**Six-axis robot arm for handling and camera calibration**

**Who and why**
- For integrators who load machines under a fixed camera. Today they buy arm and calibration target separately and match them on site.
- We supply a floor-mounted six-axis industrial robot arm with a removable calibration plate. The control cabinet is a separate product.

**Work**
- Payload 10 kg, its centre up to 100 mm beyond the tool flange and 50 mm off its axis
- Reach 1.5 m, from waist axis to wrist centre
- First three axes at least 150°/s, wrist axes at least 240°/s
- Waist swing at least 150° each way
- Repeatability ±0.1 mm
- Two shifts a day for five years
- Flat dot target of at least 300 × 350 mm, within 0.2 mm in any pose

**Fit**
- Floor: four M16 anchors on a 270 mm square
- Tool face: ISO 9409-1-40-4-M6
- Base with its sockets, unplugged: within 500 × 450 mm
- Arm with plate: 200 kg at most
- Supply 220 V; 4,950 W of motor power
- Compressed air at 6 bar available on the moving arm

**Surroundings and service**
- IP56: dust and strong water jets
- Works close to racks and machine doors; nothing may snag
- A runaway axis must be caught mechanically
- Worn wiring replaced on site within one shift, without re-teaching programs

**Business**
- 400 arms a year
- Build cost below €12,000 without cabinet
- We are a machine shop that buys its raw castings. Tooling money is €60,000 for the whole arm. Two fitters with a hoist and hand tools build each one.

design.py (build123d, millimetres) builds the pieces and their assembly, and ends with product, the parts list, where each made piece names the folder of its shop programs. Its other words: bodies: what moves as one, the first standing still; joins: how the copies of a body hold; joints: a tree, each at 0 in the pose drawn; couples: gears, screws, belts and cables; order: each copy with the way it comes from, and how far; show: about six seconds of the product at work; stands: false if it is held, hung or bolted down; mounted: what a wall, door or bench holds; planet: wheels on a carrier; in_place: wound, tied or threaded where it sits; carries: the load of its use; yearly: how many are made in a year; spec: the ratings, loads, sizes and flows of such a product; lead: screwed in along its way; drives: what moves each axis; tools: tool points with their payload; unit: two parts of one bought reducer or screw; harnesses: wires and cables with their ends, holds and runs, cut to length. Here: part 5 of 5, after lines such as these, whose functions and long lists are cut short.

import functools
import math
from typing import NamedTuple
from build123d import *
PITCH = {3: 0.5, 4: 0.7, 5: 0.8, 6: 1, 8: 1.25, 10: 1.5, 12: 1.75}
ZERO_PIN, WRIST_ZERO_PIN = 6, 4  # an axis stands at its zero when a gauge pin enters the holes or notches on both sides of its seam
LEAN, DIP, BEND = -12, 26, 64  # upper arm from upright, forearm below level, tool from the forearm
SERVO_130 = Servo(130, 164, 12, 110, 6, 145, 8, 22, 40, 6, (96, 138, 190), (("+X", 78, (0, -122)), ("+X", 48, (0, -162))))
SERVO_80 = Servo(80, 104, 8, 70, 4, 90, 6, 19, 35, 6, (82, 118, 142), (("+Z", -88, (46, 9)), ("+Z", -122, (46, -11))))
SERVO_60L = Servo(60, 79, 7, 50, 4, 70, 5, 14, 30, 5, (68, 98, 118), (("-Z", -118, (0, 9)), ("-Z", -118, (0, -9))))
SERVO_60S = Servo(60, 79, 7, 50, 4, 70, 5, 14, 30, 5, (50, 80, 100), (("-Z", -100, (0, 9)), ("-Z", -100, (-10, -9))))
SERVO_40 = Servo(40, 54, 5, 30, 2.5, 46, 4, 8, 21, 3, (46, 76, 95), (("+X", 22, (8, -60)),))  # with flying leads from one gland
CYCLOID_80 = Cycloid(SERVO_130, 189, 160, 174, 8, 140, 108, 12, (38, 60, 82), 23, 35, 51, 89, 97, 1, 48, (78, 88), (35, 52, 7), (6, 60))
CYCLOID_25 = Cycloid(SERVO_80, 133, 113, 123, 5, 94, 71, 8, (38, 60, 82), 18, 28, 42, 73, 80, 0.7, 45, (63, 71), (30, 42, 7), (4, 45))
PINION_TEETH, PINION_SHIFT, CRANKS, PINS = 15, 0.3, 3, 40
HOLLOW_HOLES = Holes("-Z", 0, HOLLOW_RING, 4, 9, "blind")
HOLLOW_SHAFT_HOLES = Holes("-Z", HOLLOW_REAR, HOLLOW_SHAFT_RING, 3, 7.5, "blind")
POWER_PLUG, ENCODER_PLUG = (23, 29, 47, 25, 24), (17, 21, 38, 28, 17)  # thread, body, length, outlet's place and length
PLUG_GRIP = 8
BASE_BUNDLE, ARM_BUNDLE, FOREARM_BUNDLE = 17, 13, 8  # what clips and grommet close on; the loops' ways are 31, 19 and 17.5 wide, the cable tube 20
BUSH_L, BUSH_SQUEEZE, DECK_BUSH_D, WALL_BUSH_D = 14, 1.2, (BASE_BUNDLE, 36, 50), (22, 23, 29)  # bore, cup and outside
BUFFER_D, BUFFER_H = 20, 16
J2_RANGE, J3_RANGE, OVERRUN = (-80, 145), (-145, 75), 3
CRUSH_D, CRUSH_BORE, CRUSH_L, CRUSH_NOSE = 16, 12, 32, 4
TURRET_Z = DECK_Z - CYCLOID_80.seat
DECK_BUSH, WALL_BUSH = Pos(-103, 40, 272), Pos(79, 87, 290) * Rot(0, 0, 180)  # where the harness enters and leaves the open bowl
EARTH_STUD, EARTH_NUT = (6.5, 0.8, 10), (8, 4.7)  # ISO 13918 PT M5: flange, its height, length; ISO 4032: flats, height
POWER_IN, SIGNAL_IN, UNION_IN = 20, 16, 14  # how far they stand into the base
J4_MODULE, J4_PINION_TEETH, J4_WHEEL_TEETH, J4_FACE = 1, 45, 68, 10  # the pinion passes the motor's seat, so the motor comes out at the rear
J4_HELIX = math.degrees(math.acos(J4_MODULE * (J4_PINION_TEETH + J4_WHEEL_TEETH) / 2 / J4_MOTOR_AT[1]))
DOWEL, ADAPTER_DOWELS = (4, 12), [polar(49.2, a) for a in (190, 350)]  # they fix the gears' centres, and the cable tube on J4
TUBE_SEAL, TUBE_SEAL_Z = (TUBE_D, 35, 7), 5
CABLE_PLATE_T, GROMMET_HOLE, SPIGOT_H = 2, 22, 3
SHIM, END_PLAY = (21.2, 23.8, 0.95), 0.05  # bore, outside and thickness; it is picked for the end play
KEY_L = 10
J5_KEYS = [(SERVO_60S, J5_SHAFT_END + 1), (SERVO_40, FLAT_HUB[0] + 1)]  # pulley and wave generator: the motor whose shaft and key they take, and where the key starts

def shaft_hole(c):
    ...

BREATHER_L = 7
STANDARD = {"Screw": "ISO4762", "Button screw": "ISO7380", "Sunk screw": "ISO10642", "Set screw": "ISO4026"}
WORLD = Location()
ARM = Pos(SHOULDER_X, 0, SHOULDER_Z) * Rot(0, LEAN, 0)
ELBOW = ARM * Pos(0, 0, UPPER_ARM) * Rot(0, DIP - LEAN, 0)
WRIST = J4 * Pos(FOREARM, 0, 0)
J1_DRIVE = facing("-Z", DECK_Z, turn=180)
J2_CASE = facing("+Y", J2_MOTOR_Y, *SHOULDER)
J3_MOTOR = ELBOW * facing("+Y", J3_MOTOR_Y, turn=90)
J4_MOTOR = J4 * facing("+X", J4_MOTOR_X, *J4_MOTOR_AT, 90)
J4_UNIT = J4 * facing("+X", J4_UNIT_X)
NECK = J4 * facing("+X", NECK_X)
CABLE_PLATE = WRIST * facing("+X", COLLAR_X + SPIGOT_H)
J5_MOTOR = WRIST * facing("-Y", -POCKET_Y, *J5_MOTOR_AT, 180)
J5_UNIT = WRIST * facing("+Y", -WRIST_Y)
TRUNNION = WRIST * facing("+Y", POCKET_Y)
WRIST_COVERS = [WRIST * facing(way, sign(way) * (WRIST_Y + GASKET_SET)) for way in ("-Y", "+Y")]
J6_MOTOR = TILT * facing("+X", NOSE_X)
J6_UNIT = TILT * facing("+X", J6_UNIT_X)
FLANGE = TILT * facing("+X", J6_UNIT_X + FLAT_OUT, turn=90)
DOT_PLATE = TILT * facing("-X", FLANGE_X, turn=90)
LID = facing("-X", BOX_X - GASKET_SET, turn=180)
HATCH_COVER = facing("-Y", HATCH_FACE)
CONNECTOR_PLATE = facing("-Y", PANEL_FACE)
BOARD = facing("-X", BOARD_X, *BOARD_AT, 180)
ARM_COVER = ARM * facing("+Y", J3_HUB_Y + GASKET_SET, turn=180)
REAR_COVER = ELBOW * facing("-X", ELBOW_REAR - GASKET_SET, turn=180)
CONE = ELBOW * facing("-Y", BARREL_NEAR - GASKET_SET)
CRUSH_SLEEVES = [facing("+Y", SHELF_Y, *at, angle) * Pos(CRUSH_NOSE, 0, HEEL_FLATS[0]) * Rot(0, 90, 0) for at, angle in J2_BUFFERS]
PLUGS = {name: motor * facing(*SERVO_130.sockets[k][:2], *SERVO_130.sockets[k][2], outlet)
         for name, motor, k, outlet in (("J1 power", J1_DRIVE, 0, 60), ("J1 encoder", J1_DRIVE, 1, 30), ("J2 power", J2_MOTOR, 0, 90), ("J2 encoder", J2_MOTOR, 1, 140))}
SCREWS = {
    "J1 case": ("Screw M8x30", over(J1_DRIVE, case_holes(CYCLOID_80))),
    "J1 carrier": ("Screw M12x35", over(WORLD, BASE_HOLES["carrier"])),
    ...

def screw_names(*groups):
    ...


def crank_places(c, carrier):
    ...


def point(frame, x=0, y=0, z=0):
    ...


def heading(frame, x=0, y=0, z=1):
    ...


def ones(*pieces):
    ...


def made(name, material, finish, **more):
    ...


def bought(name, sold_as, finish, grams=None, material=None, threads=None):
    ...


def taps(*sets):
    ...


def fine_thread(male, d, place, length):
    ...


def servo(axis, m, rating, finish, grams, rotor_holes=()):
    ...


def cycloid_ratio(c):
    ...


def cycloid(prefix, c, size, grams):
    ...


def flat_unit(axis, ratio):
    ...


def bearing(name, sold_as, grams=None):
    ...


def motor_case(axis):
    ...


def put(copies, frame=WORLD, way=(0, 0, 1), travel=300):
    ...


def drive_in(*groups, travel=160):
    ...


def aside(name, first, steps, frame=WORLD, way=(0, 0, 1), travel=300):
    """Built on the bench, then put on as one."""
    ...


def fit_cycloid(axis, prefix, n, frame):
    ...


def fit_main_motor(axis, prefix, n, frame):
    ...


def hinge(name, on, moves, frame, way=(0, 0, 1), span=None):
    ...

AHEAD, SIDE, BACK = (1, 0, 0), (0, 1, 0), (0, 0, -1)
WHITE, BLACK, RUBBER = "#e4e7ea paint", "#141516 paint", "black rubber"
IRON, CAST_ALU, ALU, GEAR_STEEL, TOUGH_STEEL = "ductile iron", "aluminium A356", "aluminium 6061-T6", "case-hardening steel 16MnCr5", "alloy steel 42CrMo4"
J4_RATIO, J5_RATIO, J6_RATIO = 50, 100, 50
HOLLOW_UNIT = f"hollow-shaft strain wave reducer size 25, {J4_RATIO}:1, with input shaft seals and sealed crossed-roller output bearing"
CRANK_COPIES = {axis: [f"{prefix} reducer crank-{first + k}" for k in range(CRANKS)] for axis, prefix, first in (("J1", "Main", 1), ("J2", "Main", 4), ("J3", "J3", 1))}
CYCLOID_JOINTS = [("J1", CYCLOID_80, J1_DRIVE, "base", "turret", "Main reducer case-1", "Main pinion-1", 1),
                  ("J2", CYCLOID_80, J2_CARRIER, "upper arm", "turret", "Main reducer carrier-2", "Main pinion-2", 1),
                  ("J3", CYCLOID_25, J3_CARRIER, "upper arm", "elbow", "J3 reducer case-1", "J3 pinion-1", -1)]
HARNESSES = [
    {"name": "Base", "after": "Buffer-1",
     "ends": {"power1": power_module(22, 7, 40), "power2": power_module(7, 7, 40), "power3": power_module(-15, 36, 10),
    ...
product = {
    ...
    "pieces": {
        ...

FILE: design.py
        **{k: v for name in ("J1 liner", "J2 liner", "J3 liner", "J2 arm liner", "J3 arm liner", "J2 head guard", "J3 head guard") for k, v in made(name, "PET", "white plastic").items()},
        **{k: v for name in ("wall", "floor", "shelf") for k, v in made(f"Trough {name}", "steel DC01", BLACK).items()},
        **{k: v for name in ("Main seal holder", "J3 seal holder", "Cable spool") for k, v in made(name, ALU, "aluminium").items()},
        **made("Crush sleeve", "mild steel S235", WHITE), **made("Tie plate", "steel DC01", "zinc steel"),
        **made("Box lid", "steel DC01", BLACK), **made("Hatch cover", "steel DC01", BLACK), **made("Connector plate", "mild steel S235", BLACK),
        **made("Shoulder cover", "aluminium 5052-H32", WHITE), **made("Arm cover", "aluminium 5052-H32", WHITE),
        **made("Stop block", "steel C45", WHITE), **made("Rear cover", ALU, WHITE), **made("Elbow cap", ALU, "#0c0c0d paint"),
        **made("Stop pin", TOUGH_STEEL, "steel"), **made("Axis buffer", "TPU", "#dfe0dc plastic"), **made("Twist bracket", "steel DC01", "zinc steel"),
        **made("Cable bracket", "steel DC01", "zinc steel"), **made("Cable plate", "aluminium 5052-H32", "aluminium"), **made("J5 motor plate", "mild steel S235", "zinc steel"),
        **made("J4 adapter", ALU, "aluminium"), **made("Pulley", ALU, "aluminium"), **made("J5 bearing cover", ALU, "aluminium"),
        **made("J5 trunnion", "aluminium 7075-T6", "aluminium"), **made("J6 housing", ALU, WHITE),
        **made("Cable guide", ALU, "aluminium"), **made("Cable cartridge", "acetal (POM)", "white plastic"),
        **made("J5 shaft", TOUGH_STEEL, "steel"), **made("Tool flange", "steel C45", "nickel"),
        **made("Dot plate", ALU, "#5c6168 paint", inside="white paint"), **made("Encoder board", "FR4", "green plastic"),
        **made("Plate spine", "aluminium 6063-T6", "#5c6168 paint"), **made("Centring boss", ALU, "aluminium"),
        **servo("J1", SERVO_130, "1.5 kW 220 V 4.8 N m 8 A", BLACK, 7200, [shaft_hole(CYCLOID_80)]),
        **servo("J2", SERVO_130, "2 kW 220 V 6.4 N m 10 A", "aluminium", 7800, [shaft_hole(CYCLOID_80)]),
        **servo("J3", SERVO_80, "750 W 220 V 2.4 N m 4.4 A", BLACK, 2800, [shaft_hole(CYCLOID_25)]),
        **servo("J4", SERVO_60L, "400 W 220 V 1.27 N m 2.4 A", BLACK, 1500),
        **servo("J5", SERVO_60S, "200 W 220 V 0.64 N m 1.4 A", BLACK, 1150),
        **servo("J6", SERVO_40, "100 W 220 V 0.32 N m 1.1 A", BLACK, 600),
        **cycloid("Main", CYCLOID_80, 80, 9300), **cycloid("J3", CYCLOID_25, 25, 3800), **flat_unit("J5", J5_RATIO), **flat_unit("J6", J6_RATIO),
        **bought("J4 circular spline", HOLLOW_UNIT, "steel", 900, threads=taps(HOLLOW_HOLES)),
        **bought("J4 flexspline", HOLLOW_UNIT, WHITE, 850),
        **bought("J4 wave generator", HOLLOW_UNIT, "blackened steel", 350, threads=taps(HOLLOW_SHAFT_HOLES)),
        **bearing("Input bearing", "BEARING 6802"), **bearing("Pilot bearing", "BEARING 625"), **bearing("Support bearing", "sealed ball bearing 6808-2RS, 40 x 52 x 7", 33),
        **{k: v for name, size in (("Main case", "156x2"), ("Main carrier", "132x2"), ("Main motor", "107x1.5"), ("J3 case", "109x2"), ("J3 carrier", "86x2"), ("J3 motor", "67x1.5"), ("J4 unit", "64x1.5"), ("J4 motor", "47x1.5"))
           for k, v in bought(f"{name} O-ring", f"ORING {size}", RUBBER).items()},
        **{k: v for name, size in (("Main", CYCLOID_80.seal), ("J3", CYCLOID_25.seal), ("J4", TUBE_SEAL))
           for k, v in bought(f"{name} lip seal", "shaft seal DIN 3760 {} x {} x {}".format(*size), RUBBER, 10, "rubber FKM").items()},
        **{k: v for axis, finish in (("J1", "black plastic"), ("J2", "aluminium")) for use, size, pins in (("power", POWER_PLUG, 6), ("encoder", ENCODER_PLUG, 8))
           for k, v in bought(f"{axis} {use} plug", f"angled plug M{size[0]}, {pins} poles, {finish}", finish, 4 * size[0], threads=[fine_thread(False, size[0], WORLD, PLUG_GRIP)]).items()},
        **bought("Power socket", "heavy-duty panel housing 16 B with one locking lever, leading earth, two motor modules 690 V 40 A and a 36-pole module 400 V 10 A", BLACK, 290),
        **bought("Signal socket", "M23 flange socket, 17 poles", "nickel", 45),
        **bought("Air union", "push-in bulkhead union M10x1 for 6 mm hose", "nickel", 14, "brass", [fine_thread(True, 10, WORLD, UNION_IN)]),
        **bought("Union nut", "ISO4035 M10x1", "zinc steel"), **bought("Case dowel", "ISO2338 6x16", "steel"), **bought("Tool dowel", "ISO2338 6x14", "steel"),
        **bought("Small dowel", "ISO2338 {}x{}".format(*DOWEL), "steel"),
        **{k: v for name, (m, _) in zip(("Pulley", "Generator"), J5_KEYS) for k, v in bought(f"{name} key", f"parallel key DIN 6885 A {m.key} x {m.key} x {KEY_L}", "steel", material="steel C45").items()},
        **bought("Bearing shim", f"shim ring {SHIM[0]} x {SHIM[1]} for a bearing's outer ring, from a set in steps of 0.05", "steel", material="spring steel"),
        **bought("Zero plug", f"rubber blanking plug for a {WRIST_ZERO_PIN} mm hole", RUBBER, material="rubber NBR"),
        **bought("Breather", "sintered breather and drain plug M8", "nickel", 6, "brass", [{**fine_thread(True, 8, WORLD, BREATHER_L), "pitch": PITCH[8]}]),
        **bought("Earth lock washer", "serrated lock washer DIN 6798 A 5.3", "zinc steel", material="spring steel"),
        **bought("Earth stud", f"weld stud ISO 13918 PT M5 x {EARTH_STUD[2]}", "copper", material="mild steel S235",
                 threads=[{**fine_thread(True, 5, Pos(0, 0, EARTH_STUD[2] - EARTH_STUD[1]), EARTH_STUD[2] - EARTH_STUD[1]), "pitch": PITCH[5]}]),
        **bought("Earth nut", "ISO4032 M5", "zinc steel"),
        **bought("Buffer nose", f"polyurethane push-in bumper {CRUSH_D} x {CRUSH_NOSE} for a {CRUSH_BORE} hole, 60 Shore D", "#dfe0dc plastic", material="TPU"),
        **bought("Belt", "toothed belt HTD 300-5M-9", RUBBER, 11, "rubber CR"),
        **bought("Buffer", f"polyurethane buffer sleeve {BUFFER_D} x 13.6 x {BUFFER_H}, 60 Shore D", "#c8501e plastic", 6, "TPU"),
        **{k: v for name, (bore, _, outside) in (("Deck", DECK_BUSH_D), ("Wall", WALL_BUSH_D))
           for k, v in bought(f"{name} bush", f"push-in harness sealing bush with potting cup, {bore} x {outside} x {BUSH_L}", RUBBER, material="rubber NBR").items()},
        **bought("Base clip", f"lined cable clip DIN 3016, {BASE_BUNDLE} mm", "zinc steel", 12), **bought("Arm clip", f"lined cable clip DIN 3016, {ARM_BUNDLE} mm", "zinc steel", 10),
        **bought("Grommet", f"slit grommet {FOREARM_BUNDLE} x {GROMMET_HOLE} x {CABLE_PLATE_T}", RUBBER, 4, "rubber NBR"),
        **{k: v for size, _ in SCREWS.values() for k, v in bought(size, f"{STANDARD[size.rsplit(' ', 1)[0]]} {size.split()[-1]}", "blackened steel" if size in ("Button screw M4x10", "Button screw M4x12", "Sunk screw M3x10") else "zinc steel").items()},
    },
    "bodies": {
        "base": ["Base-1"],
        "turret": [*ones("Turret", "J1 seal", "J2 seal", "J1 power plug", "J1 encoder plug", "J2 power plug", "J2 encoder plug", "Stop pin", "Buffer", "Deck bush", "Wall bush", "J2 head guard", "J2 liner"),
                   *motor_case("J1"), *motor_case("J2"), "Base clip-2", "Arm clip-3", "Crush sleeve-1", "Crush sleeve-2", "Buffer nose-1", "Buffer nose-2", "Earth lock washer-4",
                   *(f"Main {piece}-{n}" for piece in ("reducer case", "case O-ring", "motor O-ring", "lip seal", "seal holder") for n in (1, 2)),
                   *screw_names("J1 case", "J1 motor", "J1 grease", "stop pin", "loop clip", "wall clip", "J2 case", "J2 motor", "J2 grease", "ledge plugs", "J2 buffers", "turret earth")],
        "upper arm": [*ones("Upper arm", "Shoulder cover", "Shoulder gasket", "Arm cover", "Arm gasket", "Stop block", "Arm clip", "Tie plate", "J2 arm liner", "J3 arm liner", "J3 reducer carrier", "J3 carrier O-ring"),
                      "Stop block-2", "Arm clip-2", "Main reducer carrier-2", "Main carrier O-ring-2", "Earth lock washer-2", *screw_names("arm earth", "J2 carrier", "J3 carrier", "stops", "arm clips", "tie plate", "arm covers", "arm outlets")],
        "elbow": [*ones("Elbow housing", "J3 seal", "J3 reducer case", "J3 case O-ring", "J3 motor O-ring", "J3 lip seal", "Motor cover", "Motor gasket", "Elbow cap", "Rear cover", "Rear gasket", "Cable bracket",
                        "Gear case", "Case dowel", "J4 adapter", "J4 circular spline", "J4 unit O-ring", "J4 motor O-ring", "Cable tube", "Cap gasket", "Twist bracket", "Small dowel", "J3 head guard", "J3 liner", "J3 seal holder"),
                  "Case dowel-2", "Small dowel-2", "Air union-2", "Axis buffer-1", "Axis buffer-2", "Earth lock washer-5", *motor_case("J3"), *motor_case("J4"),
                  *screw_names("J3 case", "J3 motor", "J3 grease", "cone", "rear cover", "bracket", "gear case", "J4 unit", "J4 adapter", "J4 motor", "tube", "cap", "J3 buffers", "J4 grease", "elbow earth")],
        "forearm": [*ones("Forearm", "J4 flexspline", "J4 lip seal", "Cable plate", "Grommet", "Wrist carrier", "Wrist cover", "Wrist gasket", "J5 motor plate", "Belt", "J5 bearing cover", "Input bearing outer",
                          "J5 circular spline", "J5 trunnion", "J5 seal", "Support bearing inner", "Cable cartridge", "Bearing shim", "Zero plug"), "Small dowel-3", "Wrist cover-2", "Wrist gasket-2", "Earth lock washer-3", *motor_case("J5"),
                    *screw_names("wrist earth", "forearm", "collar", "J5 unit", "J5 cover", "J5 motor", "J5 plate", "trunnion", "cartridge", "near cover", "far cover")],
        "wrist": [*ones("Tilting body", "J5 flexspline", "Pilot bearing outer", "Support bearing outer", "J6 housing", "J6 circular spline", "Cable guide", "Cable spool"), *motor_case("J6"),
                  *screw_names("J5 output", "J6 motor", "J6 unit", "J6 plug", "spool")],
        "flange": [*ones("Tool flange", "J6 flexspline", "Tool dowel", "Dot plate", "Centring boss", "Plate spine"), *screw_names("flange", "tool")],
        **{f"{axis} rotor": [f"{axis} rotor-1", pinion, *screw_names(f"{axis} pinion")] for axis, *_, pinion, _ in CYCLOID_JOINTS},
        **{f"{axis} crank {k + 1}": [copy] for axis, copies in CRANK_COPIES.items() for k, copy in enumerate(copies)},
        "J4 rotor": [*ones("J4 rotor", "J4 pinion"), *screw_names("J4 pinion")],
        "J4 input": [*ones("J4 wave generator", "J4 wheel"), *screw_names("J4 wheel")],
        "J5 rotor": [*ones("J5 rotor", "Pulley"), *screw_names("drive pulley")],
        "J5 input": [*ones("J5 shaft", "J5 wave generator", "Input bearing inner", "Pilot bearing inner", "Pulley key", "Generator key"), "Pulley-2", *screw_names("driven pulley", "J5 generator")],
        "J6 rotor": [*ones("J6 rotor", "J6 wave generator"), *screw_names("J6 generator")],
    },

    # Bearings are sealed on both sides, and pressed on by their inner rings on the bench. Dowels are m6 and shaft seals oversize; both are drawn at their nominal sizes
    "joins": [
        *([copy, "Turret-1", "press"] for copy in ("Main seal holder-1", "Main seal holder-2", "J1 seal-1", "J2 seal-1", "Deck bush-1", "Wall bush-1")),
        *([copy, "Elbow housing-1", "press"] for copy in ("J3 seal holder-1", "J3 seal-1", "Case dowel-1", "Case dowel-2")),
        *([f"{prefix} lip seal-{n}", f"{prefix} seal holder-{n}", "press"] for prefix, n in (("Main", 1), ("Main", 2), ("J3", 1))),
        *([f"Buffer nose-{n}", f"Crush sleeve-{n}", "press"] for n in (1, 2)),
        ["J1 liner-1", "Base-1", "glue"], ["J2 liner-1", "Turret-1", "glue"], ["J3 liner-1", "Elbow housing-1", "glue"], *([f"{axis} arm liner-1", "Upper arm-1", "glue"] for axis in ("J2", "J3")),
        # the trough is TIG-stitched in a jig, away from the loop; the stud is welded on by capacitor discharge
        ["Trough wall-1", "Trough floor-1", "weld"], ["Trough shelf-1", "Trough wall-1", "weld"], ["Earth stud-1", "Connector plate-1", "weld"],
        ["J4 lip seal-1", "Forearm-1", "press"], ["Tool dowel-1", "Tool flange-1", "press"], ["Buffer-1", "Stop pin-1", "press"],
        ["Small dowel-1", "Gear case-1", "press"], ["Small dowel-2", "Gear case-1", "press"], ["Small dowel-3", "Forearm-1", "press"], ["Zero plug-1", "Wrist carrier-1", "press"],
        ["Input bearing inner-1", "J5 shaft-1", "press"], ["Pilot bearing inner-1", "J5 shaft-1", "press"], ["Support bearing inner-1", "J5 trunnion-1", "press"],
        ["J5 seal-1", "J5 trunnion-1", "press"], ["Cable guide-1", "Tilting body-1", "press"], ["Centring boss-1", "Dot plate-1", "press"], ["Plate spine-1", "Dot plate-1", "glue"],
    ],
    # The ranges are the controller's, for the bare flange; with the dot plate as drawn it ends J5 at 95 degrees up.
    # Beyond them J1 meets its stop at 170.9 each way, J2 its buffers at 83 back and 148 forward, J3 at 148 up and 78 down.
    "joints": [
        hinge("J1", "base", "turret", Pos(0, 0, TURRET_Z), span=[-170, 170]),
        hinge("J2", "turret", "upper arm", ARM, SIDE, [end - LEAN for end in J2_RANGE]),
        hinge("J3", "upper arm", "elbow", ELBOW, SIDE, [end - DIP + LEAN for end in J3_RANGE]),
        hinge("J4", "elbow", "forearm", NECK, span=[-190, 190]),
        hinge("J5", "forearm", "wrist", WRIST, SIDE, [-120 - BEND, 120 - BEND]),
        hinge("J6", "wrist", "flange", FLANGE, span=[-360, 360]),
        *(hinge(f"{axis} rotor", case, f"{axis} rotor", place) for axis, _, place, _, case, *_ in CYCLOID_JOINTS),
        *(hinge(f"{axis} crank {k + 1}", body, f"{axis} crank {k + 1}", p * Pos(0, 0, c.gear[0])) for axis, c, place, body, *_ in CYCLOID_JOINTS for k, p in enumerate(crank_places(c, place))),
        hinge("J4 rotor", "elbow", "J4 rotor", J4_MOTOR), hinge("J4 input", "elbow", "J4 input", J4_UNIT),
        hinge("J5 rotor", "forearm", "J5 rotor", J5_MOTOR, BACK), hinge("J5 input", "forearm", "J5 input", J5_UNIT),
        hinge("J6 rotor", "wrist", "J6 rotor", J6_MOTOR),
    ],
    "couples": [
        *({"follows": f"{axis} crank {k + 1}", "drive": axis, "ratio": -PINS * sense, "between": [crank, output], "unit": True}
          for axis, *_, output, _, sense in CYCLOID_JOINTS for k, crank in enumerate(CRANK_COPIES[axis])),
        *({"follows": f"{axis} rotor", "drive": f"{axis} crank 1", "ratio": -cycloid_ratio(c) / PINS, "between": [pinion, CRANK_COPIES[axis][0]], "planet": True} for axis, c, *_, pinion, _ in CYCLOID_JOINTS),
        {"follows": "J4 input", "drive": "J4", "ratio": -J4_RATIO, "between": ones("J4 wave generator", "J4 flexspline"), "unit": True},
        {"follows": "J4 rotor", "drive": "J4 input", "ratio": -J4_WHEEL_TEETH / J4_PINION_TEETH, "between": ones("J4 pinion", "J4 wheel")},
        {"follows": "J5 input", "drive": "J5", "ratio": -J5_RATIO, "between": ones("J5 wave generator", "J5 flexspline"), "unit": True},
        {"follows": "J5 rotor", "drive": "J5 input", "between": ["Pulley-1", "Pulley-2"], "belt": "Belt-1"},
        {"follows": "J6 rotor", "drive": "J6", "ratio": -J6_RATIO, "between": ones("J6 wave generator", "J6 flexspline"), "unit": True},
    ],
    # Rated is the motor's torque x ratio x 0.8 (cycloidal) or 0.7 (strain wave), or the reducer's own rating where that is less.
    "drives": [{"joint": axis, "by": ones(f"{axis} stator", f"{axis} rotor"), "rated": rated, "peak": peak, "speed": speed, "brake": True}
               for axis, rated, peak, speed in (("J1", 490, 900, 199.5), ("J2", 650, 1300, 174), ("J3", 230, 450, 199.5), ("J4", 50, 125, 392), ("J5", 28, 55, 272), ("J6", 11, 28, 480))],
    "tools": [{"on": "Tool flange-1", "at": point(DOT_PLATE), "payload_kg": 10}],
    "harnesses": HARNESSES,
    # Each section of the harness comes finished and tested. The base's is drawn into the turret from the bowl, the arm's through the slots of the J3 hub;
    # each clip is screwed down once, round it. A worn base, arm or forearm section comes out the same ways, and no joint is parted for it; the J6 leads come out only with their motor.
    "order": [
        {"put": ["Base-1"]}, put(["Breather-1", "Breather-2"], WORLD, SIDE), *drive_in("J1 outlet"), put("J1 liner-1"),
        *aside("trough", ["Trough floor-1"], [put("Trough wall-1"), put("Trough shelf-1")]), *drive_in("trough", travel=220),
        *aside("turret", ["Turret-1"], [*fit_cycloid("J1", "Main", 1, J1_DRIVE), *fit_cycloid("J2", "Main", 2, J2_CASE),
                                        *(step for n, place in enumerate(CRUSH_SLEEVES, 1) for step in aside(f"J2 buffer {n}", [f"Crush sleeve-{n}"], [put(f"Buffer nose-{n}", place, BACK)], J2_CASE)),
                                        put("Stop pin-1", J1_DRIVE), *drive_in("J2 buffers", "stop pin", "ledge plugs"), put("Buffer-1", J1_DRIVE),
                                        {"put": ["Deck bush-1"], "path": [[30 * v for v in heading(DECK_BUSH, *AHEAD)], [0, 0, 260]]},
                                        {"put": ["Wall bush-1"], "path": [[-40, 0, 0], [0, -50, 0], [0, 0, 260]]},
                                        put(["Base clip-2", "Earth lock washer-4"], J1_DRIVE), *drive_in("loop clip", "turret earth"),
                                        *({"put": [copy], "path": [[0, -40, 0], [0, 0, 260]]} for copy in ("Arm clip-3", *screw_names("wall clip")))]),
        *drive_in("J1 carrier"), {"put": ["Base clip-1"], "path": [[-1, 30, 5], [-200, 0, 0]]}, *drive_in("base clip"),
        *aside("upper arm", ["Upper arm-1"], [put(["Stop block-1", "Stop block-2", *ones("J2 arm liner", "J3 arm liner")], J2_CASE, BACK), *drive_in("stops", "arm outlets")], J2_CASE),
        *drive_in("J2 carrier"), put(["Arm clip-1", "Arm clip-2", "Earth lock washer-2"], J2_CASE),
        {"put": ["Tie plate-1"], "path": [[0, 3, 0], [54 * v for v in heading(ARM, *BACK)], [0, 200, 0]]}, *drive_in("arm clips", "tie plate", "arm earth"),
        *fit_main_motor("J1", "Main", 1, J1_DRIVE), *fit_main_motor("J2", "Main", 2, J2_CASE),
        *aside("elbow", ["Elbow housing-1"], [*fit_cycloid("J3", "J3", 1, J3_MOTOR), put(["Case dowel-1", "Case dowel-2"], J4_UNIT),
                                              put(["Air union-2", "Axis buffer-1", "Axis buffer-2"], J3_MOTOR), *drive_in("J3 buffers")], J3_MOTOR, BACK),
        *drive_in("J3 carrier"), *fit_main_motor("J3", "J3", 1, J3_MOTOR),
        *aside("forearm", ["Wrist carrier-1"], [
            put("Tilting body-1", WRIST, AHEAD),
            *aside("J5 drive", ["J5 shaft-1"], [
                put(ones("Input bearing inner", "Input bearing outer"), J5_UNIT, BACK), put("Generator key-1", J5_UNIT, AHEAD), put("J5 wave generator-1", J5_UNIT), *drive_in("J5 generator"),
                put(ones("Pilot bearing inner", "Pilot bearing outer"), J5_UNIT), put(ones("J5 circular spline", "J5 flexspline"), J5_UNIT),
                put("Bearing shim-1", J5_UNIT, BACK), put("J5 bearing cover-1", J5_UNIT, BACK), *drive_in("J5 unit"),
                put("Pulley key-1", J5_UNIT, AHEAD), put("Pulley-2", J5_UNIT, BACK), *drive_in("driven pulley")], J5_UNIT, BACK),
            *drive_in("J5 cover", "J5 output"), put("Cable guide-1", TRUNNION),
            *aside("trunnion", ["J5 trunnion-1"], [put("J5 seal-1", TRUNNION, BACK), put(ones("Support bearing inner", "Support bearing outer"), TRUNNION, BACK)], TRUNNION), *drive_in("trunnion"),
            put("Cable spool-1", TRUNNION), *drive_in("spool"), put(ones("Cable cartridge", "Zero plug"), TRUNNION), *drive_in("cartridge"),
            *aside("J6 drive", [*motor_case("J6"), "J6 rotor-1"], [put("J6 housing-1", J6_UNIT), *drive_in("J6 motor"), put("J6 wave generator-1", J6_UNIT), *drive_in("J6 generator", "J6 plug"),
                                                                   put(ones("J6 circular spline", "J6 flexspline"), J6_UNIT)], J6_UNIT),
            *drive_in("J6 unit"), *aside("tool flange", ["Tool flange-1"], [put("Tool dowel-1", FLANGE)], FLANGE), *drive_in("flange"),
            *aside("cable plate", ["Cable plate-1"], [put("Grommet-1", CABLE_PLATE)], CABLE_PLATE, BACK), put("Earth lock washer-3", TRUNNION), *drive_in("wrist earth"),
            *aside("J5 motor", [*motor_case("J5"), "J5 rotor-1"], [put("J5 motor plate-1", J5_MOTOR), *drive_in("J5 motor"), put("Pulley-1", J5_MOTOR), *drive_in("drive pulley")], J5_MOTOR),
            # the endless belt is slipped over the pulleys with the motor slid inward
            {"put": ["Belt-1"], "in_place": "wound"}, *drive_in("J5 plate"),
            *aside("neck", ["Forearm-1"], [put("Small dowel-3", NECK)], NECK, BACK), *drive_in("collar", travel=320), put("J4 lip seal-1", NECK, BACK),
            put(ones("J4 circular spline", "J4 flexspline", "J4 wave generator"), NECK, BACK), *drive_in("forearm"), put("J4 unit O-ring-1", NECK, BACK),
            *aside("gear case", ["Gear case-1"], [put(["Small dowel-1", "Small dowel-2"], NECK, BACK), *drive_in("J4 grease")], NECK, BACK),
            *drive_in("J4 unit"), put("J4 wheel-1", NECK, BACK), *drive_in("J4 wheel"),
            put("J4 adapter-1", NECK, BACK), *drive_in("J4 adapter"), put("Cable tube-1", NECK, BACK), *drive_in("tube")], NECK),
        *drive_in("gear case"),
        {"group": "J4 motor", "steps": [{"put": [*motor_case("J4"), "J4 rotor-1"]}, put("J4 motor O-ring-1", J4_UNIT), put("J4 pinion-1", J4_UNIT), *drive_in("J4 pinion")]},
        # the motor is turned a little as the helical teeth enter each other
        {"put": ["@J4 motor"], "path": [[travel * v for v in heading(J4_UNIT, *BACK)] for travel in (J4_FACE + 1, 290)], "at": point(J4_MOTOR),
         "lead": math.pi * J4_MODULE * J4_PINION_TEETH / math.sin(math.radians(J4_HELIX))}, *drive_in("J4 motor"),
        put(ones("Cable bracket", "Twist bracket") + ["Earth lock washer-5"], J4_UNIT, BACK), *drive_in("bracket", "elbow earth"),
        put(ones("Encoder board", "Earth lock washer"), BOARD), *drive_in("board", "base earth"), put("Connector gasket-1", CONNECTOR_PLATE, BACK),
        *aside("connector plate", ["Connector plate-1"], [*(put(copy, CONNECTOR_PLATE) for copy in ("Earth stud-1", "Earth lock washer-6", "Earth nut-1")),
                                                          put("Power socket-1", CONNECTOR_PLATE, BACK), *drive_in("power socket")], CONNECTOR_PLATE, BACK),
        *drive_in("panel"), *(put(f"{name} plug-1", place, travel=PLUG_GRIP + 4) for name, place in PLUGS.items()),
        put("Box gasket-1", LID), put("Box lid-1", LID), *drive_in("lid"), put("Hatch gasket-1", HATCH_COVER, BACK),
        *aside("hatch cover", ["Hatch cover-1"], [put(ones("Signal socket", "Air union"), HATCH_COVER, BACK), put("Union nut-1", HATCH_COVER), *drive_in("signal socket")], HATCH_COVER, BACK), *drive_in("hatch"),
        put(ones("Shoulder gasket", "Arm gasket"), ARM_COVER), put(ones("Shoulder cover", "Arm cover"), ARM_COVER), *drive_in("arm covers"),
        put("Motor gasket-1", CONE), *aside("motor cover", ["Motor cover-1"], [put("Cap gasket-1", CONE), put("Elbow cap-1", CONE), *drive_in("cap")], CONE), *drive_in("cone"),
        put("Rear gasket-1", REAR_COVER), put("Rear cover-1", REAR_COVER), *drive_in("rear cover"),
        *(put(f"Wrist {piece}-{k + 1}", place) for piece in ("gasket", "cover") for k, place in enumerate(WRIST_COVERS)), *drive_in("near cover", "far cover"),
        *aside("dot plate", ["Dot plate-1"], [put("Centring boss-1", DOT_PLATE), put("Plate spine-1", FLANGE)], FLANGE), *drive_in("tool"),
    ],
    "show": [{"move": dict(zip(("J1", "J2", "J3", "J4", "J5", "J6"), pose)), "seconds": 1.3}
             for pose in ((35, 30, -30, 25, -15, 40), (-35, 45, -45, -30, -10, -50), (-15, 60, -112, 20, 10, 80), (20, 10, -25, -20, 20, -30), (0, 0, 0, 0, 0, 0))],
    "stands": False,
    "mounted": ["Base-1"],
    "carries": [{"on": ["Tool flange-1"], "newtons": 100}],
    "spec": {"grams": 173600, "volts": 220, "watts": 4950, "ip": 56, "mates": [["Base-1", "holes 270"], ["Tool flange-1", "PCD 40"]]},
}
